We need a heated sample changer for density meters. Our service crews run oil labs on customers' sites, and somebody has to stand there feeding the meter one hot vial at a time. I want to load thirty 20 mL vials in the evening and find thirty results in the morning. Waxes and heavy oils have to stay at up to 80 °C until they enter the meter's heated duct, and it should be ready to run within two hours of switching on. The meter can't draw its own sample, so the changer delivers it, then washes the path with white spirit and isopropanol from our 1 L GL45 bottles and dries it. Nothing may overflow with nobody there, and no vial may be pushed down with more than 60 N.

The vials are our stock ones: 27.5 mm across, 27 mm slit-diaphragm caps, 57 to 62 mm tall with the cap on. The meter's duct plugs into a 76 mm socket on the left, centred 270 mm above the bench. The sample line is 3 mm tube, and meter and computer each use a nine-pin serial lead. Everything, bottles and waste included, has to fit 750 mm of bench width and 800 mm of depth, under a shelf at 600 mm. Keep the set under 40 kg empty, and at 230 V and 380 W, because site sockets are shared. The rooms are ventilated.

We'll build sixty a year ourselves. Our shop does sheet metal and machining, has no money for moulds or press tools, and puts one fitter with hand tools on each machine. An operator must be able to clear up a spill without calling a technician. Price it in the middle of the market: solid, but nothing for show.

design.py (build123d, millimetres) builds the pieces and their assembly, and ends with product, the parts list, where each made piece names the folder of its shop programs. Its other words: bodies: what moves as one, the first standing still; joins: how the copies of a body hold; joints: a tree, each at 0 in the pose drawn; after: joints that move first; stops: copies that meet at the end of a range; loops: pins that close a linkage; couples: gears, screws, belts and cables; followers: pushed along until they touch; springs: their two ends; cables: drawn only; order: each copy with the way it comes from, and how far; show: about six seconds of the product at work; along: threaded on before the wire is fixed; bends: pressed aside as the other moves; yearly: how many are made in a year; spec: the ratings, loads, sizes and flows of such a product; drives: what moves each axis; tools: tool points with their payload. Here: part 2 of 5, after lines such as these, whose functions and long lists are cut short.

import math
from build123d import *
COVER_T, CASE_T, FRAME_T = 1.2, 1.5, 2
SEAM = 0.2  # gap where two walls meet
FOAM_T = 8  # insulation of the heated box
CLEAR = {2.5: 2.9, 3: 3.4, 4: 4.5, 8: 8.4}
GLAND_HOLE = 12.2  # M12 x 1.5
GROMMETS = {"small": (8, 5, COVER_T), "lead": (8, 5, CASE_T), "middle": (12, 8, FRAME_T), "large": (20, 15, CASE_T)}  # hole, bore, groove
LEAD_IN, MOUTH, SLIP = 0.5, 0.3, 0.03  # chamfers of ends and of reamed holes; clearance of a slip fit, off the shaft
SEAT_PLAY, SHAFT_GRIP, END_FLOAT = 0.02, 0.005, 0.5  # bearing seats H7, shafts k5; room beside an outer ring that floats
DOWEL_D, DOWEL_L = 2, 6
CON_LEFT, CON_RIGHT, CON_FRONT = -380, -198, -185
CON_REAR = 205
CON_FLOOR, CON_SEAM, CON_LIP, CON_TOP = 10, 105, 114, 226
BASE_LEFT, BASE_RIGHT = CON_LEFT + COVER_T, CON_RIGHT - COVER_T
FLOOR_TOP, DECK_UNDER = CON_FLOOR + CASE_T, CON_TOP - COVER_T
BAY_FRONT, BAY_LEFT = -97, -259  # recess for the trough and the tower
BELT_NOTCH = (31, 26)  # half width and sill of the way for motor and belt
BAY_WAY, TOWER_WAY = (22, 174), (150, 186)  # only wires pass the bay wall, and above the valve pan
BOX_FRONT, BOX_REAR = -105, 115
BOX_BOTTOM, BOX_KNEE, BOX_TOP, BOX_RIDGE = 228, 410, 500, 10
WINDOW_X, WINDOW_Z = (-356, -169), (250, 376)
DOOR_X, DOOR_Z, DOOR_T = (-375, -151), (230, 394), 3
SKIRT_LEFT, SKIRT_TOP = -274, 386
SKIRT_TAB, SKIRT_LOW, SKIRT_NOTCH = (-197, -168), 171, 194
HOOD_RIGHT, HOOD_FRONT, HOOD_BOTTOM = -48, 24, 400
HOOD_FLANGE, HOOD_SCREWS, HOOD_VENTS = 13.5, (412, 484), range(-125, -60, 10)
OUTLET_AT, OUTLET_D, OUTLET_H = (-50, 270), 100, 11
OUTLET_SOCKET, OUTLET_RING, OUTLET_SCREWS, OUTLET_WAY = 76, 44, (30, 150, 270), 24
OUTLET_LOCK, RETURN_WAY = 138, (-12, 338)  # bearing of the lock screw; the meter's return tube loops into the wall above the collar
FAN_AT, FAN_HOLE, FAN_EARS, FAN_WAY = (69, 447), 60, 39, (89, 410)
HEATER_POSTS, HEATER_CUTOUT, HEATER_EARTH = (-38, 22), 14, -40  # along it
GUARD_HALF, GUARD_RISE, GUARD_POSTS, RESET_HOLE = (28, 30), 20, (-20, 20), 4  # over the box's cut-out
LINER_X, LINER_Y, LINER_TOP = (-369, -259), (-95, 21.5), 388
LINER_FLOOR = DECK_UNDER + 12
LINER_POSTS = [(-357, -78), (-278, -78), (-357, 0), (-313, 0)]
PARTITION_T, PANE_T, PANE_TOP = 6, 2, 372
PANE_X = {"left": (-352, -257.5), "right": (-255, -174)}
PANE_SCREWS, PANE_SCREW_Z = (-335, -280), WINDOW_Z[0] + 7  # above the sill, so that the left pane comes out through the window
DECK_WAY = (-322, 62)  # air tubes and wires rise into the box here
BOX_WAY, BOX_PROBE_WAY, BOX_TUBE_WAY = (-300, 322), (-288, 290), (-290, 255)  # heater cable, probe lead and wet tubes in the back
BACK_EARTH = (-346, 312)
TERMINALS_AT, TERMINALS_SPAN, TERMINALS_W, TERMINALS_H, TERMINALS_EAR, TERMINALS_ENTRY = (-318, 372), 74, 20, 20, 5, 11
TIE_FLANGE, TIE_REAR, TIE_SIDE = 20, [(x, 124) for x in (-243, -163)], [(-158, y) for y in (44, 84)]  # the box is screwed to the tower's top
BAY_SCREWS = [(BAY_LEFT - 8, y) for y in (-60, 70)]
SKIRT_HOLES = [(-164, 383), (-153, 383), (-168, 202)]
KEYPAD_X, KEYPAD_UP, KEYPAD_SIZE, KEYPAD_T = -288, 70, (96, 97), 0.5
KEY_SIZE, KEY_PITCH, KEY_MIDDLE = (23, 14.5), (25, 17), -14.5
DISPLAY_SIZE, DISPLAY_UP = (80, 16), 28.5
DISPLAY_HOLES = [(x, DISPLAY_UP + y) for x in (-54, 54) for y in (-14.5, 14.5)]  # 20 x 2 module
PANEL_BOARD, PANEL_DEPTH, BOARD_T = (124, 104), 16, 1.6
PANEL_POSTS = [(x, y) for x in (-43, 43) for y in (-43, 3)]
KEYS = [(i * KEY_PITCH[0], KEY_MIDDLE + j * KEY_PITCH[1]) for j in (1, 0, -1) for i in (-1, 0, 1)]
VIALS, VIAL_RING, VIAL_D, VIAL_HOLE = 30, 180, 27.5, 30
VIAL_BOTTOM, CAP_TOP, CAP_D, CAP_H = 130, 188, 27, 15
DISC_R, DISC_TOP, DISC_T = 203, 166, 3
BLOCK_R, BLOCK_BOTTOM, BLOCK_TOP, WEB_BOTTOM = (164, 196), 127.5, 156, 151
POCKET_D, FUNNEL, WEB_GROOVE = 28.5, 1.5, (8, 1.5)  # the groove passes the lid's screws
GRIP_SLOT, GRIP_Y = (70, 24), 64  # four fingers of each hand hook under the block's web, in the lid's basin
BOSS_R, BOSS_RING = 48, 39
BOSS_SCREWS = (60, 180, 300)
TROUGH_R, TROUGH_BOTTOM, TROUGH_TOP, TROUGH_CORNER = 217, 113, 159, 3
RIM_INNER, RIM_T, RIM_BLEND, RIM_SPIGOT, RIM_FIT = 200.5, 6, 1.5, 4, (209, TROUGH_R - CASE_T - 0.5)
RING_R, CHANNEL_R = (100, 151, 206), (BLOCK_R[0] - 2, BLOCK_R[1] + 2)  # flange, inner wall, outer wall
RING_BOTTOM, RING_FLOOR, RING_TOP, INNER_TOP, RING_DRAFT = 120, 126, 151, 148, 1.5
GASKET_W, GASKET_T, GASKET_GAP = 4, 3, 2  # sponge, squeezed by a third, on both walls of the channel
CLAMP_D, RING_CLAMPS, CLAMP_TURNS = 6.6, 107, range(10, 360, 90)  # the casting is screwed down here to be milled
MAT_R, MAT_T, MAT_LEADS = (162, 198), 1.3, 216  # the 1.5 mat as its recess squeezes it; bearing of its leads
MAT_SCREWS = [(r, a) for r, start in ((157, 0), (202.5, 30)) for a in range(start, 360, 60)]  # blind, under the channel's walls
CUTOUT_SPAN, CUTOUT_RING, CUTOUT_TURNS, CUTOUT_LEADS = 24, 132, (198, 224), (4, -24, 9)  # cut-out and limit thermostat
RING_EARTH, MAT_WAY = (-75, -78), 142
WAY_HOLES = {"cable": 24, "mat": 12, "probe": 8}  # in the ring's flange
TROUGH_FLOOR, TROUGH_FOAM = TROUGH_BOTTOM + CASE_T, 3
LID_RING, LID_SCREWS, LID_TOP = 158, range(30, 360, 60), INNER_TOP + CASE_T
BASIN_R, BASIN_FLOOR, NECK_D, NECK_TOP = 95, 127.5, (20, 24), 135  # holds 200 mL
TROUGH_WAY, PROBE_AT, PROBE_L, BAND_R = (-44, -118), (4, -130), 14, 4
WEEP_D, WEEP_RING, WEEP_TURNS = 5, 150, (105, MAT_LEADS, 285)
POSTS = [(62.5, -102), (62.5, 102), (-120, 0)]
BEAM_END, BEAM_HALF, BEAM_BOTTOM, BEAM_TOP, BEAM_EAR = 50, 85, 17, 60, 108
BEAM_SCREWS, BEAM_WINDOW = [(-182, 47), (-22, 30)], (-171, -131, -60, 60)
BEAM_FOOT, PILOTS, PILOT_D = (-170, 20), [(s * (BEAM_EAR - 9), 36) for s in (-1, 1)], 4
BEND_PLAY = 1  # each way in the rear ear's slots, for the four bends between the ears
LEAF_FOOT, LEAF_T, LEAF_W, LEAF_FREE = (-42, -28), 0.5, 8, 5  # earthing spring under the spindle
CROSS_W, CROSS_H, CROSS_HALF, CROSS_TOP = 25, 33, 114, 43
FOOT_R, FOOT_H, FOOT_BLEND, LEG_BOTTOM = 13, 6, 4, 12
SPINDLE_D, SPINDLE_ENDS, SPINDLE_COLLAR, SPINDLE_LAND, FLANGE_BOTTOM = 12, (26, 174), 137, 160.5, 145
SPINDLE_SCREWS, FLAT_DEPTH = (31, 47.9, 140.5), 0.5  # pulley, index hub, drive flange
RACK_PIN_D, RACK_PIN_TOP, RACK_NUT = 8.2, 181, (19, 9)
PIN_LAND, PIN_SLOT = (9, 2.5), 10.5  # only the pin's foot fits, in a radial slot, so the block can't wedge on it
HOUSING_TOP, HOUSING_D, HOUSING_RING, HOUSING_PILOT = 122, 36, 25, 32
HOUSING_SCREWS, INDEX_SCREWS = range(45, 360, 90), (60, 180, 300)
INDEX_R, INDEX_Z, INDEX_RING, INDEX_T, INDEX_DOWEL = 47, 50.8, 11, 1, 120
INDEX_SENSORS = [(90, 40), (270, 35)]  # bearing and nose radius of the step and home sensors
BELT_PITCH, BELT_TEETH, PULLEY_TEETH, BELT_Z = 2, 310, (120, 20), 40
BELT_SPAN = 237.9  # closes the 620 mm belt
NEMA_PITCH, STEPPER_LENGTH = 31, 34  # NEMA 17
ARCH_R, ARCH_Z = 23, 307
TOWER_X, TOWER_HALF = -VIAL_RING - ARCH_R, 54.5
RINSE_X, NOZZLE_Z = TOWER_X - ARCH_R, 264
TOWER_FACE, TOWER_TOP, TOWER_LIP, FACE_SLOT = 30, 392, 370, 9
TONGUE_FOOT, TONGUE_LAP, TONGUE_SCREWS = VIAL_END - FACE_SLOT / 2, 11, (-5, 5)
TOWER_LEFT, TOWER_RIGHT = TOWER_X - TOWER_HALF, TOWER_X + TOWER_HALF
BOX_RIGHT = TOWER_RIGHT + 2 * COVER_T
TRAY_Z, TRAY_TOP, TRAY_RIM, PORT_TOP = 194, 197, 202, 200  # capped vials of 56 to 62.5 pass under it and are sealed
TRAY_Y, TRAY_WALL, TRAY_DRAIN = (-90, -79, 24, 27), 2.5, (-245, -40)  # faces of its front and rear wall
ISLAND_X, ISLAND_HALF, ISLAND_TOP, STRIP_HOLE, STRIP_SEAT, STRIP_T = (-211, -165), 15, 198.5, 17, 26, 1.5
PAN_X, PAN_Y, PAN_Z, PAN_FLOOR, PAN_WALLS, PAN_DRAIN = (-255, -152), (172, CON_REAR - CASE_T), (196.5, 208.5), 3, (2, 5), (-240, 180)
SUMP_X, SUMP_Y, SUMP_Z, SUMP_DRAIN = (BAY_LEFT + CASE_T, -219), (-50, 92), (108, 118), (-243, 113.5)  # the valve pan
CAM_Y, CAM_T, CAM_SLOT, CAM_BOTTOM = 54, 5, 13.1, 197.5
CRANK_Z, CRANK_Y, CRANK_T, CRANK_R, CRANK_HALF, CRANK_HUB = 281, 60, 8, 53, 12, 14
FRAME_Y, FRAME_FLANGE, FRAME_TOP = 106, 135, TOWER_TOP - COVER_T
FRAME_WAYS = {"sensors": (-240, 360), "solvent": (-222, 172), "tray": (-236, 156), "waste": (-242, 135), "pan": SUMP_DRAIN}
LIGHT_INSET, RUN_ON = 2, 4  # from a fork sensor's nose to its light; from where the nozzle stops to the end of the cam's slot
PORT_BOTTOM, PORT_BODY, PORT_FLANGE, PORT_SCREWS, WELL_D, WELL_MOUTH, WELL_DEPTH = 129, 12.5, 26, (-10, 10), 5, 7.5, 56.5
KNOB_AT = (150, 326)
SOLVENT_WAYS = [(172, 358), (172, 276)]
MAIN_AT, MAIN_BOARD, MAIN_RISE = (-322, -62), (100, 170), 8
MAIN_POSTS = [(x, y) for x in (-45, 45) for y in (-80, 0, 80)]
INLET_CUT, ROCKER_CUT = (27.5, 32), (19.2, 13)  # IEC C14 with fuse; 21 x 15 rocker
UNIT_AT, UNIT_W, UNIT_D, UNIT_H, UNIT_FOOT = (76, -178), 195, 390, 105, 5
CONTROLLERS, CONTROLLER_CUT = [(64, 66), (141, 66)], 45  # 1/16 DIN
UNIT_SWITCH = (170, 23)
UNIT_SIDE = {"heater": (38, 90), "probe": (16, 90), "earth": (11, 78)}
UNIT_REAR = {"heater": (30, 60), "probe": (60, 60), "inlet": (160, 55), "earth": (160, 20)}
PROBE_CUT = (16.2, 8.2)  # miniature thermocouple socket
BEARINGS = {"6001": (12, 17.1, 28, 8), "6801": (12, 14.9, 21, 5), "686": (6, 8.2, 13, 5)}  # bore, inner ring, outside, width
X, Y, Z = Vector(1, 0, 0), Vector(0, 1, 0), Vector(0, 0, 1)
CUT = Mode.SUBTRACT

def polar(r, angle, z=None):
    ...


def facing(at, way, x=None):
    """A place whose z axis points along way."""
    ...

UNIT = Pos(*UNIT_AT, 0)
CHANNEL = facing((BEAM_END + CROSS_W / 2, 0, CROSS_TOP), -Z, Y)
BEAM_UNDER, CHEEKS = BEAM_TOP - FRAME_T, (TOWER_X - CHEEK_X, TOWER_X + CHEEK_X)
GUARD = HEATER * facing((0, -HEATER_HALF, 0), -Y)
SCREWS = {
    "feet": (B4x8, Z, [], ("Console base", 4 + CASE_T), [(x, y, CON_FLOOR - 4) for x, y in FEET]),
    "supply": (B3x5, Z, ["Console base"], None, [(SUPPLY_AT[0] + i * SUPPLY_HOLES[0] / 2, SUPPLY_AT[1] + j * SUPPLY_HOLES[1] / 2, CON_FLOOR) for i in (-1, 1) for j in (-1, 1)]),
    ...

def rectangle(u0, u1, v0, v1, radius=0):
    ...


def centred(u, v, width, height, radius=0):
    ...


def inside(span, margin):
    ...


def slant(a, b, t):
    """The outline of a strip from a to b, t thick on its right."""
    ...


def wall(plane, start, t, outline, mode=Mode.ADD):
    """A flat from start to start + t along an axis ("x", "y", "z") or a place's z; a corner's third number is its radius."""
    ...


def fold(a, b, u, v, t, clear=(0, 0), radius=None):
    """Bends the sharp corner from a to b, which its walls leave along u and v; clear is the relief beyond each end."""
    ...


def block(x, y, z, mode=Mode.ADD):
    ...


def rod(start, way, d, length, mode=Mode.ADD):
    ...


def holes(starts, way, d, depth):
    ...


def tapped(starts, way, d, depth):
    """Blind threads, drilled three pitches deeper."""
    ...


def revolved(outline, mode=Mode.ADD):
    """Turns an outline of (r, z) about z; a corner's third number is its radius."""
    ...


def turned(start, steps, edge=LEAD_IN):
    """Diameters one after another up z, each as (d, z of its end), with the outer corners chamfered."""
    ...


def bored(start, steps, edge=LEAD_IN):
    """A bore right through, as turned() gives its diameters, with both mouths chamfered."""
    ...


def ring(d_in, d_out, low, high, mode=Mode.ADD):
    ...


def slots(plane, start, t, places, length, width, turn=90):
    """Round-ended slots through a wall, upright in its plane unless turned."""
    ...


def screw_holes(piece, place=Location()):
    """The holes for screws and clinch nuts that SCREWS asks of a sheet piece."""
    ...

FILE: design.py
def make_bay_wall():
    """Parts the electrics from all that is wet, back to the rear wall. The table's motor passes its notch when the table is drawn out."""
    t, outer = CASE_T, BASE_RIGHT + CASE_T
    front, rear, end, relief = BAY_FRONT + t + SEAM, FRAME_Y - 0.5, CON_REAR - t - SEAM, 2
    with BuildPart() as bay:
        wall("x", BAY_LEFT, t, [(BAY_FRONT, CON_SEAM), (rear + relief, CON_SEAM), (rear + relief, FLOOR_TOP + SEAM), (end, FLOOR_TOP + SEAM, 2), (end, DECK_UNDER), (BAY_FRONT, DECK_UNDER)])
        wall("z", CON_SEAM, t, rectangle(BAY_LEFT, outer, front, rear))
        wall("x", BASE_RIGHT, t, rectangle(front, rear, BEAM_TOP + 2, CON_SEAM + t))
        wall("x", BASE_RIGHT, t, rectangle(-29, 29, BEAM_TOP - 5, BEAM_TOP + STEPPER_LENGTH + 2, 2), CUT)
        wall("y", BAY_FRONT, t, rectangle(BAY_LEFT, BASE_RIGHT - SEAM, CON_SEAM + t + SEAM, DECK_UNDER - SEAM))
        wall("z", DECK_UNDER - t, t, rectangle(BAY_LEFT - 15, BAY_LEFT + t, BAY_FRONT + 4, rear))
        fold((BAY_LEFT, BAY_FRONT + 2 * t, CON_SEAM), (BAY_LEFT, rear, CON_SEAM), Z, X, t, (2 * t, relief))
        fold((outer, front, CON_SEAM + t), (outer, rear, CON_SEAM + t), -X, -Z, t)
        fold((BAY_LEFT, BAY_FRONT, CON_SEAM + 2 * t), (BAY_LEFT, BAY_FRONT, DECK_UNDER - 2 * t), Y, X, t, (2 * t, 2 * t))
        fold((BAY_LEFT + t, BAY_FRONT + 4, DECK_UNDER), (BAY_LEFT + t, rear, DECK_UNDER), -Z, -X, t, (4, relief))
        holes([(BAY_LEFT, *way) for way in (BAY_WAY, TOWER_WAY)], X, GROMMETS["large"][0], t)
        screw_holes("Bay wall")
    return bay.part


def make_keypad_overlay():
    with BuildPart() as overlay:
        wall("z", 0, KEYPAD_T, centred(0, 0, *KEYPAD_SIZE, 5))
        wall("z", 0, KEYPAD_T, centred(0, DISPLAY_UP, *DISPLAY_SIZE, 1), CUT)
        for x, y in KEYS:
            wall("z", 0, KEYPAD_T, centred(x, y, KEY_SIZE[0] + 0.5, KEY_SIZE[1] + 0.5, 1), CUT)
    return overlay.part


def make_main_board():
    with BuildPart() as board:
        wall("z", 0, BOARD_T, centred(0, 0, *MAIN_BOARD))
        holes([(x, y, 0) for x, y in MAIN_POSTS], Z, 3.2, BOARD_T)
    return board.part


def make_panel_board():
    with BuildPart() as board:
        wall("z", 0, BOARD_T, centred(0, 0, *PANEL_BOARD))
        holes([(x, y, 0) for x, y in PANEL_POSTS], Z, 3.2, BOARD_T)
        holes([(x, y, 0) for x, y in DISPLAY_HOLES], Z, 2.7, BOARD_T)
    return board.part


# Beam
def make_beam():
    t, tongue = FRAME_T, BELT_NOTCH[0] - 3
    end = -BELT_SPAN - 24
    with BuildPart() as beam:
        wall("z", BEAM_UNDER, t, [(BEAM_END, -BEAM_HALF), (BEAM_END, BEAM_HALF), (BASE_RIGHT, BEAM_HALF), (BASE_RIGHT, tongue), (end, tongue, 3),
                                  (end, -tongue, 3), (BASE_RIGHT, -tongue), (BASE_RIGHT, -BEAM_HALF)])
        wall("x", BEAM_END - t, t, centred(0, (BEAM_BOTTOM + BEAM_TOP) / 2, 2 * (BEAM_HALF - t - SEAM), BEAM_TOP - BEAM_BOTTOM))
        for s in (-1, 1):
            y, inner = s * BEAM_HALF, s * (BEAM_HALF - t)
            wall("y", min(y, inner), t, rectangle(BASE_RIGHT, BEAM_END, BEAM_BOTTOM, BEAM_TOP))
            wall("x", BASE_RIGHT, t, [(inner, CON_FLOOR), (s * BEAM_EAR, CON_FLOOR, 2), (s * BEAM_EAR, BEAM_TOP - 2 * t, 2), (inner, BEAM_TOP - 2 * t)])
            fold((BASE_RIGHT + 2 * t, y, BEAM_TOP), (BEAM_END - 2 * t, y, BEAM_TOP), -s * Y, -Z, t, (2 * t, 2 * t))
            fold((BASE_RIGHT, inner, BEAM_BOTTOM), (BASE_RIGHT, inner, BEAM_TOP - 2 * t), X, s * Y, t, (BEAM_BOTTOM - CON_FLOOR, 2 * t))
        fold((BEAM_END, 2 * t - BEAM_HALF, BEAM_TOP), (BEAM_END, BEAM_HALF - 2 * t, BEAM_TOP), -X, -Z, t, (2 * t, 2 * t))
        wall("z", BEAM_UNDER, t, rectangle(*BEAM_WINDOW, 5), CUT)  # the belt's tension is felt here
        holes([(0, 0, BEAM_UNDER)], Z, HOUSING_PILOT + 0.2, t)
        # The front pin sets the table's place; the rear one, in a slot, only its height
        rod((BASE_RIGHT, *PILOTS[0]), X, PILOT_D + 0.2, t, CUT)
        for places, d in ((PILOTS[1:], PILOT_D + 0.2), ([seat[1:] for seat in SCREWS["beam rear"][4]], CLEAR[4])):
            slots("x", BASE_RIGHT, t, places, d + 2 * BEND_PLAY, d, 0)
        holes([(BEAM_END, 0, z) for z in SPINDLE_SCREWS[:2]], -X, 6, t)  # ways for the key to the set screws
        # The motor slides in slots to tension the belt (NEMA 17)
        with BuildSketch(Plane.XY.offset(BEAM_UNDER)):
            with Locations((-BELT_SPAN, 0)):
                SlotOverall(25.5, 22.5)
                with GridLocations(NEMA_PITCH, NEMA_PITCH, 2, 2):
                    SlotOverall(CLEAR[3] + 3, CLEAR[3])
        extrude(amount=t, mode=CUT)
        screw_holes("Beam")
    return beam.part


def make_beam_floor():
    t, half, ends = CASE_T, BEAM_HALF - FRAME_T, (BASE_RIGHT + 5, BEAM_END - 6)
    with BuildPart() as floor:
        wall("z", BEAM_BOTTOM, t, rectangle(*ends, -half, half))
        for s in (-1, 1):
            wall("y", min(s * half, s * (half - t)), t, rectangle(*ends, BEAM_BOTTOM, BEAM_TOP - 7))
            fold((ends[0], s * half, BEAM_BOTTOM), (ends[1], s * half, BEAM_BOTTOM), -s * Y, Z, t)
        screw_holes("Beam floor")
    return floor.part


LEAF_RISE = math.degrees(math.atan2(SPINDLE_ENDS[0] - BEAM_BOTTOM - CASE_T - LEAF_T, -LEAF_FOOT[1]))


def make_earthing_spring():
    """Presses on the spindle's end, and so earths the rack past the bearings."""
    low, half = BEAM_BOTTOM + CASE_T, LEAF_W / 2
    knee, rise = Vector(LEAF_FOOT[1], low), Vector(polar(1, LEAF_RISE))
    with BuildPart() as spring:
        wall("z", low, LEAF_T, rectangle(*LEAF_FOOT, -half, half))
        wall("y", -half, LEAF_W, slant(knee + rise * (0.2 - LEAF_FOOT[1] / rise.X), knee, LEAF_T))
        fold((knee.X, -half, low), (knee.X, half, low), -X, (rise.X, 0, rise.Y), LEAF_T, radius=2 * LEAF_T)
        screw_holes("Earthing spring")
    return spring.part


def make_cross_channel():
    t, half = FRAME_T, CROSS_W / 2
    with BuildPart() as channel:
        block((-CROSS_HALF, CROSS_HALF), (-half, half), (0, CROSS_H))
        block((-CROSS_HALF, CROSS_HALF), (t - half, half - t), (t, CROSS_H), CUT)
        holes([(y, 0, 0) for _, y in POSTS[:2]], Z, CLEAR[8], t)
        screw_holes("Cross channel", CHANNEL)
    return channel.part


# Tower
def make_tower_frame():
    """Carries the nozzle drive and the heated box from the console's floor."""
    t, side, top = FRAME_T, BASE_RIGHT - CASE_T, FRAME_TOP - 2 * FRAME_T
    with BuildPart() as frame:
        wall("y", FRAME_Y, t, [(TOWER_LEFT, FLOOR_TOP), (side, FLOOR_TOP), (side, SKIRT_NOTCH), (TOWER_RIGHT, SKIRT_NOTCH), (TOWER_RIGHT, FRAME_TOP), (TOWER_LEFT, FRAME_TOP)])
        wall("x", TOWER_LEFT, t, rectangle(FRAME_Y, FRAME_FLANGE, CON_SEAM + 5, top))
        wall("x", TOWER_RIGHT - t, t, rectangle(FRAME_Y, FRAME_FLANGE, SKIRT_NOTCH + 2 * t, top))
        wall("z", FRAME_TOP - t, t, rectangle(TOWER_LEFT + 2 * t, TOWER_RIGHT - 2 * t, FRAME_Y, FRAME_FLANGE))
        wall("x", side - t, t, rectangle(FRAME_Y, CON_REAR - 2, FLOOR_TOP + 2 * t, SKIRT_NOTCH - 2 * t))
        wall("z", FLOOR_TOP, t, rectangle(TOWER_LEFT + 2 * t, side - 2 * t, FRAME_Y, FRAME_Y + 24))
        fold((TOWER_LEFT, FRAME_Y, CON_SEAM + 5), (TOWER_LEFT, FRAME_Y, top), X, Y, t, (CON_SEAM + 5 - FLOOR_TOP, 2 * t))
        fold((TOWER_RIGHT, FRAME_Y, SKIRT_NOTCH + 2 * t), (TOWER_RIGHT, FRAME_Y, top), -X, Y, t, (2 * t, 2 * t))
        fold((TOWER_LEFT + 2 * t, FRAME_Y, FRAME_TOP), (TOWER_RIGHT - 2 * t, FRAME_Y, FRAME_TOP), -Z, Y, t, (2 * t, 2 * t))
        fold((side, FRAME_Y, FLOOR_TOP + 2 * t), (side, FRAME_Y, SKIRT_NOTCH - 2 * t), -X, Y, t, (2 * t, 2 * t))
        fold((TOWER_LEFT + 2 * t, FRAME_Y, FLOOR_TOP), (side - 2 * t, FRAME_Y, FLOOR_TOP), Z, Y, t, (2 * t, 2 * t))
        wall("y", FRAME_Y, t, rectangle(side - 3 * t, side - t, SKIRT_NOTCH - 2 * t, SKIRT_NOTCH), CUT)
        holes([(TOWER_X, FRAME_Y, CRANK_Z)], Y, 13.4, t)
        holes([(x, FRAME_Y, z) for x, z in FRAME_WAYS.values()], Y, GROMMETS["middle"][0], t)
        screw_holes("Tower frame")
    return frame.part


def make_tower_cover():
    t, front = COVER_T, TOWER_FACE - CASE_T
    left, right = TOWER_LEFT - t, TOWER_RIGHT + t
    with BuildPart() as cover:
        wall("z", TOWER_TOP - t, t, rectangle(left, right, front, CON_REAR))
        wall("x", left, t, rectangle(front, CON_REAR, TOWER_LIP, TOWER_TOP))
        wall("x", TOWER_RIGHT, t, [(front, SKIRT_NOTCH, 2), (CON_REAR, SKIRT_NOTCH, 2), (CON_REAR, TOWER_TOP), (front, TOWER_TOP)])
        for x, inward in ((left, X), (right, -X)):
            fold((x, front, TOWER_TOP), (x, CON_REAR, TOWER_TOP), inward, -Z, t)
        holes([(TOWER_RIGHT, *KNOB_AT)], X, 8.2, t)
        holes([(TOWER_RIGHT, y, z) for y, z in SOLVENT_WAYS], X, GROMMETS["small"][0], t)
        screw_holes("Tower cover")
    return cover.part


def make_tower_side():
    with BuildPart() as side:
        wall("x", TOWER_LEFT - COVER_T, COVER_T, rectangle(TOWER_FACE - CASE_T, CON_REAR, CON_TOP, TOWER_LIP - SEAM, 1))
        screw_holes("Tower side")
    return side.part


def make_tower_back():
    """Carries the solvent valves and their pump."""
    t, top, step = CASE_T, TOWER_TOP - 2.5, BASE_RIGHT + 0.7
    with BuildPart() as back:
        wall("y", CON_REAR - t, t, [(TOWER_LEFT, CON_TOP - 4), (step, CON_TOP - 4), (step, SKIRT_NOTCH), (TOWER_RIGHT, SKIRT_NOTCH), (TOWER_RIGHT, top), (TOWER_LEFT, top)])
        wall("z", SKIRT_NOTCH, t, rectangle(step, TOWER_RIGHT - t - SEAM, FRAME_Y + 3, CON_REAR))
        for x, inward, low in ((TOWER_LEFT, X, CON_TOP - 4), (TOWER_RIGHT, -X, SKIRT_NOTCH + 2 * t)):
            wall("x", min(x, x + inward.X * t), t, rectangle(CON_REAR - 17, CON_REAR, low, top))
            fold((x, CON_REAR, low), (x, CON_REAR, top), inward, -Y, t, (2 * t, 0))
        fold((step, CON_REAR, SKIRT_NOTCH), (TOWER_RIGHT - 2 * t, CON_REAR, SKIRT_NOTCH), Z, -Y, t, (0, 2 * t))
        screw_holes("Tower back")
    return back.part


def arch(r, low):
    """An upright outline about the nozzle's U, round at its top, drawn in x and z."""
    with BuildSketch(Plane.XZ) as outline, Locations((TOWER_X, ARCH_Z)):
        Circle(r)
        Rectangle(2 * r, ARCH_Z - low, align=(Align.CENTER, Align.MAX))
    return outline.sketch


def make_face_plate():
    half = ARCH_R - FACE_SLOT / 2
    with BuildPart() as plate:
        wall("y", TOWER_FACE - CASE_T, CASE_T, rectangle(TOWER_LEFT, TOWER_RIGHT, TRAY_TOP, TOWER_TOP - 2.5, 2))
        extrude(arch(half + FACE_SLOT, TONGUE_FOOT), amount=TOWER_FACE, dir=Y, mode=CUT)
        wall("y", TOWER_FACE - CASE_T, CASE_T, rectangle(TOWER_X - half, TOWER_X + half, TONGUE_FOOT, TONGUE_FOOT + TONGUE_LAP))
        holes(SCREWS["tongue"][4], Y, 2.5, 2 * CASE_T)
        screw_holes("Face plate")
    return plate.part


def make_tongue():
    """Screwed to a tab of the face plate, it leaves only the U open."""
    with BuildPart() as tongue:
        extrude(Pos(0, TOWER_FACE - CASE_T, 0) * arch(ARCH_R - FACE_SLOT / 2, TONGUE_FOOT), amount=CASE_T, dir=-Y)
        screw_holes("Tongue")
    return tongue.part


def make_drip_tray():
    """A drained basin that carries the rinse port. The island in it keeps drips off the vials, and strips them off the needle."""
    span, (front, *basin, rear) = inside((TOWER_LEFT, TOWER_RIGHT), 0.5), TRAY_Y
    with BuildPart() as tray:
        wall("z", TRAY_Z, TRAY_RIM - TRAY_Z, rectangle(*span, front, CAM_Y, 1))
        block(span, (rear, CAM_Y), (TRAY_TOP, TRAY_RIM), CUT)
        wall("z", TRAY_TOP, TRAY_RIM - TRAY_TOP, rectangle(*inside(span, TRAY_WALL), *basin, 5), CUT)
        wall("z", TRAY_TOP, ISLAND_TOP - TRAY_TOP, rectangle(*ISLAND_X, -ISLAND_HALF, ISLAND_HALF, 5))
        for x, d, low in ((-VIAL_RING, STRIP_HOLE, TRAY_Z), (-VIAL_RING, STRIP_SEAT, TRAY_Z + STRIP_T), (RINSE_X, PORT_BODY + 0.1, TRAY_Z)):
            rod((x, 0, low), Z, d, TRAY_RIM - low, CUT)
        holes([(x, y, TRAY_Z) for name in ("drip tray", "rinse port", "vial sensor") for x, y, _ in SCREWS[name][4]], Z, CLEAR[3], TRAY_RIM - TRAY_Z)
        holes([(*TRAY_DRAIN, TRAY_Z)], Z, 5, TRAY_TOP - TRAY_Z)
        tapped([(x, front, z) for x, _, z in SCREWS["right pane"][4]], Y, 3, 6)
    return tray.part


def make_leak_pan():
    """Lies under every solvent joint in the tower, and drains to waste."""
    thin, thick = PAN_WALLS
    with BuildPart() as pan:
        wall("z", PAN_Z[0], PAN_Z[1] - PAN_Z[0], rectangle(*PAN_X, *PAN_Y, 2))
        wall("z", PAN_Z[0] + PAN_FLOOR, PAN_Z[1] - PAN_Z[0], rectangle(*inside(PAN_X, thin), PAN_Y[0] + thin, PAN_Y[1] - thick, 4.5), CUT)
        holes([(*PAN_DRAIN, PAN_Z[0])], Z, 5, PAN_FLOOR)
        holes([(x, PAN_Y[1], z) for x, _, z in SCREWS["leak pan"][4]], -Y, 3, thick)
    return pan.part


def make_valve_pan():
    """Lies under the rinse port, the tray's drain and the waste valve, and drains to waste."""
    thin, thick = PAN_WALLS
    with BuildPart() as pan:
        wall("z", SUMP_Z[0], SUMP_Z[1] - SUMP_Z[0], rectangle(*SUMP_X, *SUMP_Y, 2))
        wall("z", SUMP_Z[0] + PAN_FLOOR, SUMP_Z[1] - SUMP_Z[0], rectangle(SUMP_X[0] + thick, SUMP_X[1] - thin, SUMP_Y[0] + thin, SUMP_Y[1] - thick, 4.5), CUT)
        holes([(SUMP_DRAIN[0], SUMP_Y[1], SUMP_DRAIN[1])], -Y, 5, thick)
        holes([(SUMP_X[0], y, z) for _, y, z in SCREWS["valve pan"][4]], X, 3, thick)
    return pan.part


# Heated box
BOX_SLANT = Vector(0, BOX_RIDGE - BOX_FRONT, BOX_TOP - BOX_KNEE).normalized()
BOX_SLOPE = facing((0, BOX_FRONT, BOX_KNEE), X.cross(BOX_SLANT))


def box_side(inset):
    """The corners of the box's front, slope and top as (y, z), drawn in by inset."""
    lean = math.atan2(BOX_SLANT.Y, BOX_SLANT.Z)
    return [(BOX_FRONT + inset, BOX_KNEE - inset * math.tan(lean / 2)), (BOX_RIDGE + inset * math.tan(math.pi / 4 - lean / 2), BOX_TOP - inset)]


def make_box_cover():
    t, rear = COVER_T, BOX_REAR + COVER_T
    knee, ridge = Vector(0, BOX_FRONT, BOX_KNEE), Vector(0, BOX_RIDGE, BOX_TOP)
    with BuildPart() as cover:
        wall("y", BOX_FRONT, t, [(CON_LEFT, BOX_BOTTOM), (SKIRT_LEFT, BOX_BOTTOM), (SKIRT_LEFT, WINDOW_Z[0]), (WINDOW_X[0], WINDOW_Z[0]), (WINDOW_X[0], WINDOW_Z[1]),
                                 (WINDOW_X[1], WINDOW_Z[1]), (WINDOW_X[1], SKIRT_TOP), (BOX_RIGHT, SKIRT_TOP), (BOX_RIGHT, BOX_KNEE), (CON_LEFT, BOX_KNEE)])
        wall("x", CON_LEFT, BOX_RIGHT - CON_LEFT, slant(*box_side(0), t))
        wall("z", BOX_TOP - t, t, rectangle(CON_LEFT, BOX_RIGHT, BOX_RIDGE, rear))
        wall("y", BOX_REAR, t, [(CON_LEFT, BOX_TOP - 16, 2), (BOX_RIGHT, BOX_TOP - 16, 2), (BOX_RIGHT, BOX_TOP), (CON_LEFT, BOX_TOP)])
        under = box_side(t + SEAM)
        wall("x", CON_LEFT, t, [(BOX_FRONT, BOX_BOTTOM), (BOX_REAR - 10, BOX_BOTTOM, 2), (BOX_REAR - 10, under[1][1], 2), under[1], under[0], (BOX_FRONT, under[0][1])])
        fold(knee + X * (CON_LEFT + 2 * t), knee + X * BOX_RIGHT, -Z, BOX_SLANT, t, (2 * t, 0))
        fold(ridge + X * CON_LEFT, ridge + X * BOX_RIGHT, -BOX_SLANT, Y, t)
        fold((CON_LEFT, rear, BOX_TOP), (BOX_RIGHT, rear, BOX_TOP), -Y, -Z, t)
        fold((CON_LEFT, BOX_FRONT, BOX_BOTTOM), (CON_LEFT, BOX_FRONT, BOX_KNEE - 2 * t), X, Y, t, (0, 4 * t))
        wall(BOX_SLOPE, -t, t, rectangle(CON_LEFT, CON_LEFT + 2 * t, 0, 3.5), CUT)  # corner relief
        holes([(CON_LEFT, *OUTLET_AT)], X, GROMMETS["large"][0], t)
        holes([(CON_LEFT, *RETURN_WAY)], X, GROMMETS["small"][0], t)
        screw_holes("Box cover")
    return cover.part


def make_skirt():
    """The box's lower right corner, which comes off to reach the nozzle."""
    t, left, top = COVER_T, SKIRT_LEFT + SEAM, SKIRT_TOP - SEAM
    with BuildPart() as skirt:
        wall("y", BOX_FRONT, t, [(left, BOX_BOTTOM), (SKIRT_TAB[0], BOX_BOTTOM), (SKIRT_TAB[0], SKIRT_LOW, 5), (SKIRT_TAB[1], SKIRT_LOW, 5), (SKIRT_TAB[1], SKIRT_NOTCH),
                                 (BOX_RIGHT, SKIRT_NOTCH), (BOX_RIGHT, top), (WINDOW_X[1] + SEAM, top), (WINDOW_X[1] + SEAM, WINDOW_Z[0]), (left, WINDOW_Z[0])])
        wall("x", BOX_RIGHT - t, t, [(BOX_FRONT, SKIRT_NOTCH), (CAM_Y, SKIRT_NOTCH, 2), (CAM_Y, top, 2), (BOX_FRONT, top)])
        fold((BOX_RIGHT, BOX_FRONT, SKIRT_NOTCH), (BOX_RIGHT, BOX_FRONT, top), -X, Y, t)
        holes([(x, BOX_FRONT, z) for x, z in SKIRT_HOLES], Y, 1.5, t)
        screw_holes("Skirt")
    return skirt.part

def make_box_back():
    """Back and upper right wall of the box; it carries heater, fan and hood. It stands on the deck by a foot, and on the tower by two flanges."""
    t, top, low, front = CASE_T, BOX_TOP - COVER_T - SEAM, TOWER_TOP, TOWER_FACE - 2
    under, rear_tie, side_tie = box_side(COVER_T + SEAM), (BAY_LEFT + 2 * t, BOX_RIGHT - 3 * t), (front + 2 * t, BOX_REAR - 15)
    with BuildPart() as back:
        wall("y", BOX_REAR - t, t, [(BASE_LEFT, CON_TOP), (BAY_LEFT, CON_TOP), (BAY_LEFT, low), (BOX_RIGHT, low), (BOX_RIGHT, top - 1), (BASE_LEFT, top - 1)])
        wall("x", BOX_RIGHT - t, t, [(BOX_REAR, low), (front, low), (front, SKIRT_TOP), (under[0][0], SKIRT_TOP), under[0], under[1],
                                     (BOX_REAR - 3 * t, top), (BOX_REAR - 3 * t, top - 1), (BOX_REAR, top - 1)])
        wall("x", BASE_LEFT, t, rectangle(BOX_REAR - 25, BOX_REAR, CON_TOP + 2 * t, top - 1))
        wall("z", CON_TOP, t, rectangle(BASE_LEFT + 2 * t, BAY_LEFT, BOX_REAR - 21, BOX_REAR))
        wall("z", low, t, rectangle(*rear_tie, BOX_REAR - t, BOX_REAR + TIE_FLANGE))
        wall("z", low, t, rectangle(BOX_RIGHT - TIE_FLANGE, BOX_RIGHT, *side_tie))
        fold((BOX_RIGHT, BOX_REAR, low + 2 * t), (BOX_RIGHT, BOX_REAR, top - 1), -X, -Y, t, (2 * t, 0))
        fold((rear_tie[0], BOX_REAR - t, low), (rear_tie[1], BOX_REAR - t, low), Z, Y, t, (2 * t, 3 * t))
        fold((BOX_RIGHT, side_tie[0], low), (BOX_RIGHT, side_tie[1], low), Z, -X, t, (2 * t, BOX_REAR - side_tie[1]))
        fold((BASE_LEFT, BOX_REAR, CON_TOP + 2 * t), (BASE_LEFT, BOX_REAR, top - 1), X, -Y, t, (2 * t, 0))
        fold((BASE_LEFT + 2 * t, BOX_REAR, CON_TOP), (BAY_LEFT, BOX_REAR, CON_TOP), Z, -Y, t, (2 * t, 0))
        holes([(BOX_RIGHT, *FAN_AT)], -X, FAN_HOLE, t)
        holes([(BOX_RIGHT, *FAN_WAY)], -X, GROMMETS["lead"][0], t)
        holes([(BOX_WAY[0], BOX_REAR, BOX_WAY[1])], -Y, GLAND_HOLE, t)
        holes([(BOX_PROBE_WAY[0], BOX_REAR, BOX_PROBE_WAY[1])], -Y, GROMMETS["lead"][0], t)
        holes([(BOX_TUBE_WAY[0], BOX_REAR, BOX_TUBE_WAY[1])], -Y, GROMMETS["large"][0], t)
        screw_holes("Box back")
    return back.part


def make_cut_out_guard():
    """Shuts in the box's cut-out and its terminals, and is earthed by its posts. The reset is pressed through the small hole."""
    t, (x, y), top, low = CASE_T, GUARD_HALF, GUARD_RISE + CASE_T, 0.5
    with BuildPart() as guard:
        wall("z", GUARD_RISE, t, rectangle(-x, x, -y, y))
        for s in (-1, 1):
            wall("x", min(s * x, s * (x - t)), t, rectangle(*inside((-y, y), t + SEAM), low, top))
            wall("y", min(s * y, s * (y - t)), t, rectangle(-x, x, low, top))
        for s in (-1, 1):
            fold((s * x, 2 * t - y, top), (s * x, y - 2 * t, top), -s * X, -Z, t, (2 * t, 2 * t))
            fold((2 * t - x, s * y, top), (x - 2 * t, s * y, top), -s * Y, -Z, t, (2 * t, 2 * t))
        rod((HEATER_CUTOUT, 0, GUARD_RISE), Z, RESET_HOLE, t, CUT)
        rod((-x, 0, CUTOUT_LEADS[2]), X, GROMMETS["lead"][0], t, CUT)
        screw_holes("Cut-out guard", GUARD)
    return guard.part


def make_hood():
    """Front, top and end of the cover over the fan's motor."""
    t, low = CASE_T, BOX_TOP - CASE_T - SEAM
    with BuildPart() as hood:
        wall("y", HOOD_FRONT, t, rectangle(BOX_RIGHT, HOOD_RIGHT, HOOD_BOTTOM, BOX_TOP))
        wall("z", BOX_TOP - t, t, rectangle(BOX_RIGHT, HOOD_RIGHT, HOOD_FRONT, BOX_REAR))
        wall("x", HOOD_RIGHT - t, t, rectangle(HOOD_FRONT, BOX_REAR, HOOD_BOTTOM, low))
        wall("x", BOX_RIGHT, t, rectangle(HOOD_FRONT, HOOD_FRONT + HOOD_FLANGE, HOOD_BOTTOM, low))
        fold((BOX_RIGHT + 2 * t, HOOD_FRONT, BOX_TOP), (HOOD_RIGHT - 2 * t, HOOD_FRONT, BOX_TOP), -Z, Y, t, (2 * t, 2 * t))
        for x, inward in ((BOX_RIGHT, X), (HOOD_RIGHT, -X)):
            fold((x, HOOD_FRONT, HOOD_BOTTOM), (x, HOOD_FRONT, BOX_TOP - 2 * t), inward, Y, t, (0, 2 * t))
        screw_holes("Hood")
    return hood.part


def make_hood_floor():
    """Underside and rear of the hood, with its vents."""
    t, right, top = CASE_T, HOOD_RIGHT - CASE_T, BOX_TOP - CASE_T
    with BuildPart() as floor:
        wall("y", BOX_REAR - t, t, rectangle(BOX_RIGHT, right, HOOD_BOTTOM, top))
        wall("z", HOOD_BOTTOM, t, [(BOX_RIGHT + t + SEAM, HOOD_FRONT + t + SEAM, 1.5), (right, HOOD_FRONT + t + SEAM, 1.5), (right, BOX_REAR), (BOX_RIGHT + t + SEAM, BOX_REAR)])
        wall("x", BOX_RIGHT, t, rectangle(BOX_REAR - HOOD_FLANGE, BOX_REAR, HOOD_BOTTOM, top))
        fold((BOX_RIGHT + 2 * t, BOX_REAR, HOOD_BOTTOM), (right, BOX_REAR, HOOD_BOTTOM), Z, -Y, t, (2 * t, 0))
        fold((BOX_RIGHT, BOX_REAR, HOOD_BOTTOM + 2 * t), (BOX_RIGHT, BOX_REAR, top), X, -Y, t, (2 * t, 0))
        slots("z", HOOD_BOTTOM, t, [(x, FAN_AT[0]) for x in HOOD_VENTS], 56, 3)
        slots("y", BOX_REAR - t, t, [(x, 465) for x in HOOD_VENTS], 40, 3)
        screw_holes("Hood floor")
    return floor.part


def make_liner():
    """Spreads the heat round the valves, and carries them."""
    t, (left, right), (front, rear) = CASE_T, LINER_X, LINER_Y
    with BuildPart() as liner:
        wall("z", LINER_FLOOR, t, rectangle(left, right, front, rear))
        wall("y", rear - t, t, [(left, LINER_FLOOR), (right, LINER_FLOOR), (right, LINER_TOP, 2), (left, LINER_TOP, 2)])
        wall("y", front, t, [(left, LINER_FLOOR), (right, LINER_FLOOR), (right, LINER_FLOOR + 14, 2), (left, LINER_FLOOR + 14, 2)])
        for x in PANE_SCREWS:
            wall("y", front, t, rectangle(x - 7, x + 7, LINER_FLOOR + 8, PANE_SCREW_Z + 7, 3))
        wall("x", left, t, rectangle(front + t + SEAM, rear - t - SEAM, LINER_FLOOR, LINER_TOP))
        for y, inward in ((front, Y), (rear, -Y)):
            fold((left + 2 * t, y, LINER_FLOOR), (right, y, LINER_FLOOR), inward, Z, t, (2 * t, 0))
        fold((left, front + 2 * t, LINER_FLOOR), (left, rear - 2 * t, LINER_FLOOR), X, Z, t, (2 * t, 2 * t))
        holes([(left, *OUTLET_AT)], X, OUTLET_WAY, t)
        holes([(left, *RETURN_WAY)], X, GROMMETS["lead"][0], t)
        holes([(DECK_WAY[0], rear, LINER_FLOOR + 18)], -Y, 20, t)
        screw_holes("Liner")
    return liner.part


def make_partition():
    with BuildPart() as partition:
        wall("x", LINER_X[1] - PARTITION_T, PARTITION_T, rectangle(LINER_Y[0] + 2, LINER_Y[1] - CASE_T, LINER_FLOOR + CASE_T, LINER_TOP, 2))
        tapped([(x, y - CASE_T, z) for x, y, z in SCREWS["partition"][4]], -Y, 3, 10)
    return partition.part


def make_door():
    with BuildPart() as door:
        wall("y", BOX_FRONT - DOOR_T, DOOR_T, rectangle(*DOOR_X, *DOOR_Z, 2))
        screw_holes("Door")
    return door.part


def make_left_pane():
    with BuildPart() as pane:
        wall("y", LINER_Y[0] - PANE_T, PANE_T, rectangle(*PANE_X["left"], WINDOW_Z[0] + 0.5, PANE_TOP, 1))
        screw_holes("Left pane")
    return pane.part


def make_right_pane():
    with BuildPart() as pane:
        wall("y", TRAY_Y[0] - PANE_T, PANE_T, rectangle(*PANE_X["right"], TRAY_Z - 1, PANE_TOP, 1))
        screw_holes("Right pane")
    return pane.part


def make_floor_insulation():
    with BuildPart() as foam:
        wall("z", CON_TOP, FOAM_T, rectangle(BASE_LEFT + 2, BAY_LEFT - 1, BOX_FRONT + 4, BOX_REAR - 27))
        holes([(x, y, CON_TOP) for x, y in LINER_POSTS + BAY_SCREWS], Z, 8, FOAM_T)
        holes([(*DECK_WAY, CON_TOP)], Z, 28, FOAM_T)
    return foam.part


def make_back_insulation():
    left, right, y = BASE_LEFT + 5, BOX_RIGHT - 8, BOX_REAR - CASE_T
    with BuildPart() as foam:
        wall("y", y - FOAM_T, FOAM_T, [(left, CON_TOP + 5), (BAY_LEFT - 3, CON_TOP + 5), (BAY_LEFT - 3, TOWER_TOP + 2), (right, TOWER_TOP + 2), (right, BOX_TOP - 14), (left, BOX_TOP - 14)])
        holes([(x, y, z) for x, _, z in SCREWS["box heater"][4]], -Y, 11, FOAM_T)
        holes([(x, y, z) for x, z in (BOX_WAY, BOX_TUBE_WAY)], -Y, 28, FOAM_T)
        wall("y", y - FOAM_T, FOAM_T, centred(*TERMINALS_AT, TERMINALS_SPAN + 11, TERMINALS_W + 3, 2), CUT)
        holes([(BOX_PROBE_WAY[0], y, BOX_PROBE_WAY[1])], -Y, 13, FOAM_T)
        wall("y", y - FOAM_T, FOAM_T, rectangle(BACK_EARTH[0] - 7, BACK_EARTH[0] + 7, BACK_EARTH[1] - 8, TERMINALS_AT[1], 5), CUT)  # room for the earth lug and its wire
    return foam.part


def make_left_insulation():
    under = box_side(4)
    with BuildPart() as foam:
        wall("x", BASE_LEFT, FOAM_T, [(under[0][0], LINER_FLOOR - 1), (BOX_REAR - 27, LINER_FLOOR - 1), (BOX_REAR - 27, under[1][1]), under[1], under[0]])
        holes([(BASE_LEFT, *OUTLET_AT)], X, OUTLET_WAY, FOAM_T)
        holes(SCREWS["outlet"][4], X, 8, FOAM_T)
        holes([(BASE_LEFT, *RETURN_WAY)], X, 13, FOAM_T)
    return foam.part


def make_slope_insulation():
    with BuildPart() as foam:
        wall("z", -FOAM_T, FOAM_T, rectangle(BASE_LEFT + FOAM_T + 1, BOX_RIGHT - 3, 4, 142))
    return foam.part


def make_top_insulation():
    with BuildPart() as foam:
        wall("z", BOX_TOP - COVER_T - FOAM_T, FOAM_T, rectangle(BASE_LEFT + FOAM_T + 1, BOX_RIGHT - 3, BOX_RIDGE + 5, BOX_REAR - 11))
    return foam.part


# Heater power unit
def make_unit_case():
    t, top = CASE_T, UNIT_H - CASE_T
    front, rear, right = t + SEAM, UNIT_D - t - SEAM, UNIT_W - t
    with BuildPart() as case:
        wall("z", UNIT_FOOT, t, rectangle(0, right, 0, UNIT_D))
        wall("x", 0, t, rectangle(front, rear, UNIT_FOOT, top))
        wall("z", top - t, t, rectangle(0, 16, front, rear))
        fold((0, front, top), (0, rear, top), -Z, X, t)
        wall("x", right - t, t, rectangle(front, rear, UNIT_FOOT, UNIT_FOOT + 18))
        for y, inward in ((0, Y), (UNIT_D, -Y)):
            wall("y", min(y, y + inward.Y * t), t, [(0, UNIT_FOOT), (right, UNIT_FOOT), (right, top, 2), (0, top)])
            fold((2 * t, y, UNIT_FOOT), (right - 2 * t, y, UNIT_FOOT), inward, Z, t, (2 * t, 2 * t))
        for x, inward in ((0, X), (right, -X)):
            fold((x, 2 * t, UNIT_FOOT), (x, UNIT_D - 2 * t, UNIT_FOOT), inward, Z, t, (2 * t, 2 * t))
        for place in CONTROLLERS:
            wall("y", 0, t, centred(*place, CONTROLLER_CUT, CONTROLLER_CUT), CUT)
        wall("y", 0, t, centred(*UNIT_SWITCH, *ROCKER_CUT), CUT)
        wall("x", 0, t, centred(*UNIT_SIDE["probe"], *PROBE_CUT), CUT)
        holes([(0, *UNIT_SIDE["heater"])], X, 12.2, t)
        # Inlet, the box's sockets and vents at the rear
        wall("y", UNIT_D - t, t, centred(*UNIT_REAR["inlet"], *INLET_CUT), CUT)
        wall("y", UNIT_D - t, t, centred(*UNIT_REAR["probe"], *PROBE_CUT), CUT)
        holes([(UNIT_REAR["heater"][0], UNIT_D, UNIT_REAR["heater"][1])], -Y, 12.2, t)
        slots("y", UNIT_D - t, t, [(x, 55) for x in range(85, 130, 9)], 56, 3)
        slots("z", UNIT_FOOT, t, [(x, 95) for x in range(40, 165, 12)], 50, 3)
        screw_holes("Unit case", UNIT)
    return case.part


def make_unit_lid():
    """Top and right side."""
    t = CASE_T
    with BuildPart() as lid:
        wall("z", UNIT_H - t, t, [(0, 0, 1), (UNIT_W, 0), (UNIT_W, UNIT_D), (0, UNIT_D, 1)])
        wall("x", UNIT_W - t, t, [(0, UNIT_FOOT, 1), (UNIT_D, UNIT_FOOT, 1), (UNIT_D, UNIT_H), (0, UNIT_H)])
        fold((UNIT_W, 0, UNIT_H), (UNIT_W, UNIT_D, UNIT_H), -X, -Z, t)
        screw_holes("Unit lid", UNIT)
    return lid.part


# Table and its supports
def make_post():
    with BuildPart() as post:
        turned(CROSS_TOP - 11, [(8, CROSS_TOP), (18, TROUGH_BOTTOM)])
        tapped([(0, 0, TROUGH_BOTTOM)], -Z, 4, 10)
    return post.part


def make_left_post():
    with BuildPart() as post:
        turned(BEAM_TOP, [(10, TROUGH_BOTTOM)])
        tapped([(0, 0, TROUGH_BOTTOM)], -Z, 4, 10)
        tapped([(0, 0, BEAM_TOP)], Z, 4, 10)
    return post.part


def make_leg():
    with BuildPart() as leg:
        turned(LEG_BOTTOM, [(14, CROSS_TOP - FRAME_T)])
        bored(LEG_BOTTOM, [(8, CROSS_TOP - FRAME_T)])
    return leg.part


def make_levelling_foot():
    with BuildPart() as foot:
        revolved([(0, 0), (FOOT_R - LEAD_IN, 0), (FOOT_R, LEAD_IN), (FOOT_R, FOOT_H, FOOT_BLEND), (0, FOOT_H)])
        turned(FOOT_H - 1, [(8, LEG_BOTTOM + 14)])
    return foot.part


def make_spindle():
    width, seat, free = BEARINGS["6001"][3], SPINDLE_D + SHAFT_GRIP, SPINDLE_D - SLIP
    with BuildPart() as spindle:
        turned(SPINDLE_ENDS[0], [(free, BEAM_TOP), (seat, BEAM_TOP + width), (free, HOUSING_TOP - width), (seat, HOUSING_TOP), (16, SPINDLE_COLLAR), (free, SPINDLE_LAND), (8, SPINDLE_ENDS[1])])
        for z in SPINDLE_SCREWS:
            block((SPINDLE_D / 2 - FLAT_DEPTH, SPINDLE_D), (-4, 4), (z - 2.5, z + 2.5), CUT)
    return spindle.part


def make_spindle_housing():
    """Sliding seats for two 6001 bearings: the upper stands on its shoulder, the lower floats.."""
    _, _, seat, width = BEARINGS["6001"]
    with BuildPart() as housing:
        turned(BEAM_TOP - 1.5, [(HOUSING_PILOT, BEAM_TOP), (60, BEAM_TOP + 6), (HOUSING_D, HOUSING_TOP)], 0.3)
        bored(BEAM_TOP - 1.5, [(seat + SEAT_PLAY, BEAM_TOP + width + END_FLOAT), (25, HOUSING_TOP - width), (seat + SEAT_PLAY, HOUSING_TOP)])
        holes([polar(HOUSING_RING, a, BEAM_TOP) for a in HOUSING_SCREWS], Z, 4, 6)
    return housing.part


def make_spindle_spacer():
    """Stands between the inner rings, so that no pressing force passes the balls."""
    width = BEARINGS["6001"][3]
    with BuildPart() as spacer:
        ring(SPINDLE_D + 0.1, 16, BEAM_TOP + width, HOUSING_TOP - width)
    return spacer.part


def make_index_hub():
    """Carries the index disc, and holds the spindle down against the lower bearing."""
    low = BELT_Z + 4.5
    with BuildPart() as hub:
        turned(low, [(28, INDEX_Z), (16, BEAM_TOP)], 0.3)
        bored(low, [(SPINDLE_D, BEAM_TOP)], 0.3)
        holes([polar(INDEX_RING, a, low) for a in INDEX_SCREWS], Z, 3, INDEX_Z - low)
        rod(polar(INDEX_RING, INDEX_DOWEL, low), Z, DOWEL_D, INDEX_Z - low, CUT)
        rod((0, 0, SPINDLE_SCREWS[1]), X, 3, 15, CUT)
    return hub.part


def make_index_disc(stock=0):
    """A slot for each vial."""
    step, home = [r + LIGHT_INSET - 1.5 for _, r in INDEX_SENSORS]
    with BuildPart() as disc:
        with BuildSketch(Plane.XY.offset(INDEX_Z)):
            Circle(INDEX_R)
            Circle(8.1, mode=CUT)
            with PolarLocations(INDEX_R, VIALS, INDEX_SENSORS[1][0]):
                Rectangle(2 * (INDEX_R - step), 1.5, mode=CUT)
            with PolarLocations(INDEX_R, 1, INDEX_SENSORS[1][0]):
                Rectangle(2 * (INDEX_R - home), 1.5, mode=CUT)
        extrude(amount=INDEX_T)
        holes(SCREWS["index disc"][4], -Z, CLEAR[3], INDEX_T)
        rod(polar(INDEX_RING, INDEX_DOWEL, INDEX_Z), Z, DOWEL_D - 2 * stock, INDEX_T, CUT)
    return disc.part


def make_drive_flange():
    with BuildPart() as flange:
        turned(SPINDLE_COLLAR, [(24, FLANGE_BOTTOM), (2 * BOSS_R, WEB_BOTTOM)])
        bored(SPINDLE_COLLAR, [(SPINDLE_D, WEB_BOTTOM)])
        rod((BOSS_RING, 0, FLANGE_BOTTOM), Z, 6, WEB_BOTTOM - FLANGE_BOTTOM, CUT)
        rod((0, 0, SPINDLE_SCREWS[2]), X, 4, 13, CUT)
    return flange.part


def make_rack_pin():
    """Its press seat is knurled."""
    r, land, top = RACK_PIN_D / 2, PIN_LAND[0] / 2 - 0.05, WEB_BOTTOM + PIN_LAND[1]
    with BuildPart() as pin:
        turned(FLANGE_BOTTOM, [(6.025, WEB_BOTTOM + 1)])
        revolved([(0, WEB_BOTTOM), (land, WEB_BOTTOM), (land, top), (r, top + 1.5), (r, RACK_PIN_TOP - 4), (2.5, RACK_PIN_TOP), (0, RACK_PIN_TOP)])
    return pin.part


def make_rack_nut():
    d, height = RACK_NUT
    with BuildPart() as nut:
        turned(DISC_TOP, [(d, DISC_TOP + height)], 1.5)
        rod((0, 0, DISC_TOP), Z, 8, height, CUT)
    return nut.part


def make_rack_boss():
    """Centres the disc, and holds it off the hot block."""
    top = DISC_TOP - DISC_T
    with BuildPart() as boss:
        turned(BLOCK_TOP, [(2 * BOSS_R, top)])
        bored(BLOCK_TOP, [(SPINDLE_D + 0.2, top)])
        rod((BOSS_RING, 0, BLOCK_TOP), Z, PIN_SLOT + 0.5, top - BLOCK_TOP, CUT)
        holes([polar(BOSS_RING, a, BLOCK_TOP) for a in BOSS_SCREWS], Z, 2.5, top - BLOCK_TOP)
    return boss.part


def make_vial_disc():
    """The block's lid. With the vials out and the table at home, it is tipped up on the right, off spindle and pin, and drawn out."""
    with BuildPart() as disc:
        with BuildSketch(Plane.XY.offset(DISC_TOP - DISC_T)):
            Circle(DISC_R)
            Circle(5, mode=CUT)
            with PolarLocations(VIAL_RING, VIALS):
                Circle(VIAL_HOLE / 2, mode=CUT)
            with Locations((BOSS_RING, 0)):
                SlotOverall(PIN_SLOT, RACK_PIN_D + 0.2, mode=CUT)
        extrude(amount=DISC_T)
        screw_holes("Vial disc")
    return disc.part


def make_vial_block():
    """Takes the ring's heat to the vials. Its pockets are closed, so a spill stays in them."""
    (inner, outer), (width, depth), r = BLOCK_R, WEB_GROOVE, POCKET_D / 2
    with BuildPart() as rack:
        revolved([(0, WEB_BOTTOM), (inner, WEB_BOTTOM), (inner, BLOCK_BOTTOM), (outer, BLOCK_BOTTOM), (outer, BLOCK_TOP), (0, BLOCK_TOP)])
        ring(2 * LID_RING - width, 2 * LID_RING + width, WEB_BOTTOM, WEB_BOTTOM + depth, CUT)
        bored(WEB_BOTTOM, [(SPINDLE_D + 0.1, BLOCK_TOP)], 1)
        with BuildSketch(Plane.XY.offset(WEB_BOTTOM)):
            with Locations((BOSS_RING, 0)):
                SlotOverall(PIN_SLOT, PIN_LAND[0])
            with Locations((0, -GRIP_Y), (0, GRIP_Y)):
                SlotOverall(*GRIP_SLOT)
        extrude(amount=BLOCK_TOP - WEB_BOTTOM, mode=CUT)
        with Locations((0, 0, BLOCK_TOP)), PolarLocations(VIAL_RING, VIALS):
            Cylinder(r, BLOCK_TOP - VIAL_BOTTOM, align=(Align.CENTER, Align.CENTER, Align.MAX), mode=CUT)
            Cone(r, r + FUNNEL, FUNNEL, align=(Align.CENTER, Align.CENTER, Align.MAX), mode=CUT)
    return rack.part


# Heated trough
def make_trough_shell():
    t, top = CASE_T, TROUGH_TOP - RIM_T
    with BuildPart() as shell:
        revolved([(HOUSING_D / 2 + 0.5, TROUGH_BOTTOM), (TROUGH_R, TROUGH_BOTTOM, TROUGH_CORNER + t), (TROUGH_R, top), (TROUGH_R - t, top),
                  (TROUGH_R - t, TROUGH_FLOOR, TROUGH_CORNER), (HOUSING_D / 2 + 0.5, TROUGH_FLOOR)])
        holes([(x, y, TROUGH_BOTTOM) for x, y in POSTS], Z, 5, t)
        holes([(*TROUGH_WAY, TROUGH_BOTTOM)], Z, GLAND_HOLE, t)
        holes([(*PROBE_AT, TROUGH_BOTTOM)], Z, GROMMETS["lead"][0], t)
        holes([polar(WEEP_RING, a, TROUGH_BOTTOM) for a in WEEP_TURNS], Z, WEEP_D, t)
    return shell.part


def make_trough_rim():
    """Bedded in a bead of silicone, which is cut to lift the heat ring out."""
    low = TROUGH_TOP - RIM_T
    with BuildPart() as rim:
        revolved([(RIM_INNER, low), (TROUGH_R, low), (TROUGH_R, TROUGH_TOP, RIM_BLEND), (RIM_INNER, TROUGH_TOP)])
        ring(2 * RIM_FIT[0], 2 * RIM_FIT[1], low - RIM_SPIGOT, low)
    return rim.part


def make_gasket(r, low):
    """Drawn at its free thickness."""
    with BuildPart() as gasket:
        ring(2 * r, 2 * (r + GASKET_W), low, low + GASKET_T)
    return gasket.part


def make_rim_gasket():
    """Shuts the gap between ring and rim, so that a spill runs into the channel."""
    return make_gasket(RIM_INNER, RING_TOP)


def make_lid_gasket():
    """Lies in the inner wall's rebate, inside the lid's screws."""
    return make_gasket(RING_R[1], INNER_TOP - GASKET_GAP)


def heat_ring_section(stock=0):
    """Half the ring's section. Its rims stay as cast; with stock, the other walls have draft and fillets too."""
    lean, low, floor, top, inner_top = math.tan(math.radians(RING_DRAFT)), RING_BOTTOM - stock, RING_FLOOR + stock, RING_TOP + stock, INNER_TOP + stock
    draft = lean * (top - floor) if stock else 0
    back, inner, outer = RING_R[1] - stock, CHANNEL_R[0] + stock, CHANNEL_R[1] - stock
    return [(RING_R[0] - lean * stock, low), (RING_R[2] + lean * stock, low), (RING_R[2] - lean * (top - RING_BOTTOM), top), (outer + draft, top), (outer, floor, stock),
            (inner, floor, stock), (inner - draft, inner_top), (back + draft, inner_top), (back, floor, stock), (RING_R[0] + lean * (floor - RING_BOTTOM), floor)]


RING_WAYS = {"cable": TROUGH_WAY, "mat": polar(MAT_WAY, MAT_LEADS), "probe": PROBE_AT}


def make_heat_ring():
    """The block turns in its channel, which is machined and coated and has no hole. The wiring lies on its flange, under the sealed lid."""
    t = RING_FLOOR - RING_BOTTOM
    with BuildPart() as ring_:
        revolved(heat_ring_section())
        rod((0, 0, INNER_TOP), -Z, 2 * (RING_R[1] + GASKET_W), GASKET_GAP, CUT)
        holes([(x, y, RING_BOTTOM) for x, y in POSTS], Z, CLEAR[4], t)
        holes([polar(RING_CLAMPS, a, RING_BOTTOM) for a in CLAMP_TURNS], Z, CLAMP_D, t)
        for name, place in RING_WAYS.items():
            rod((*place, RING_BOTTOM), Z, WAY_HOLES[name], t, CUT)
        ring(2 * MAT_R[0], 2 * MAT_R[1], RING_BOTTOM, RING_BOTTOM + MAT_T, CUT)
        tapped([polar(r, a, RING_BOTTOM) for r, a in MAT_SCREWS], Z, 3, 6)
        holes([(x, y, RING_BOTTOM) for x, y, _ in SCREWS["table cut-out"][4]], Z, 3, t)
        holes([(*RING_EARTH, RING_BOTTOM)], Z, 4, t)
        tapped([polar(LID_RING, a, INNER_TOP) for a in LID_SCREWS], -Z, 3, 7)
    return ring_.part


def make_trough_lid():
    """Seals the wiring off, and warms the block's web. Its basin takes the fingers that lift the block, and what is spilt through the block's slots."""
    t, r, neck = CASE_T, TROUGH_CORNER, NECK_D[1] / 2
    with BuildPart() as lid:
        revolved([(neck, BASIN_FLOOR - t), (BASIN_R + t, BASIN_FLOOR - t, r + t), (BASIN_R + t, INNER_TOP, r), (CHANNEL_R[0], INNER_TOP),
                  (CHANNEL_R[0], LID_TOP), (BASIN_R, LID_TOP, r + t), (BASIN_R, BASIN_FLOOR, r), (neck, BASIN_FLOOR)])
        rod((*PROBE_AT, INNER_TOP), Z, GLAND_HOLE, t, CUT)
        screw_holes("Trough lid")
    return lid.part


def make_lid_neck():
    """Welded all round into the lid's basin, and roofed by the drive flange."""
    with BuildPart() as neck:
        ring(*NECK_D, BASIN_FLOOR - CASE_T, NECK_TOP)
    return neck.part


def make_clamp_ring():
    """Seats on the heat ring on both sides of the mat; the mat's leads leave by its notch."""
    low, inner = RING_BOTTOM - CASE_T, RING_R[1] - 1
    with BuildPart() as ring_:
        ring(2 * inner, 2 * RING_R[2] + 1, low, RING_BOTTOM)
        wall(Rot(0, 0, MAT_LEADS), low, CASE_T, rectangle(inner - 5, MAT_R[0] + 8, -8, 8, 3), CUT)
        screw_holes("Clamp ring")
    return ring_.part


def make_ring_spacer():
    with BuildPart() as spacer:
        turned(TROUGH_FLOOR, [(16, RING_BOTTOM)])
        rod((0, 0, TROUGH_FLOOR), Z, CLEAR[4], RING_BOTTOM - TROUGH_FLOOR, CUT)
    return spacer.part
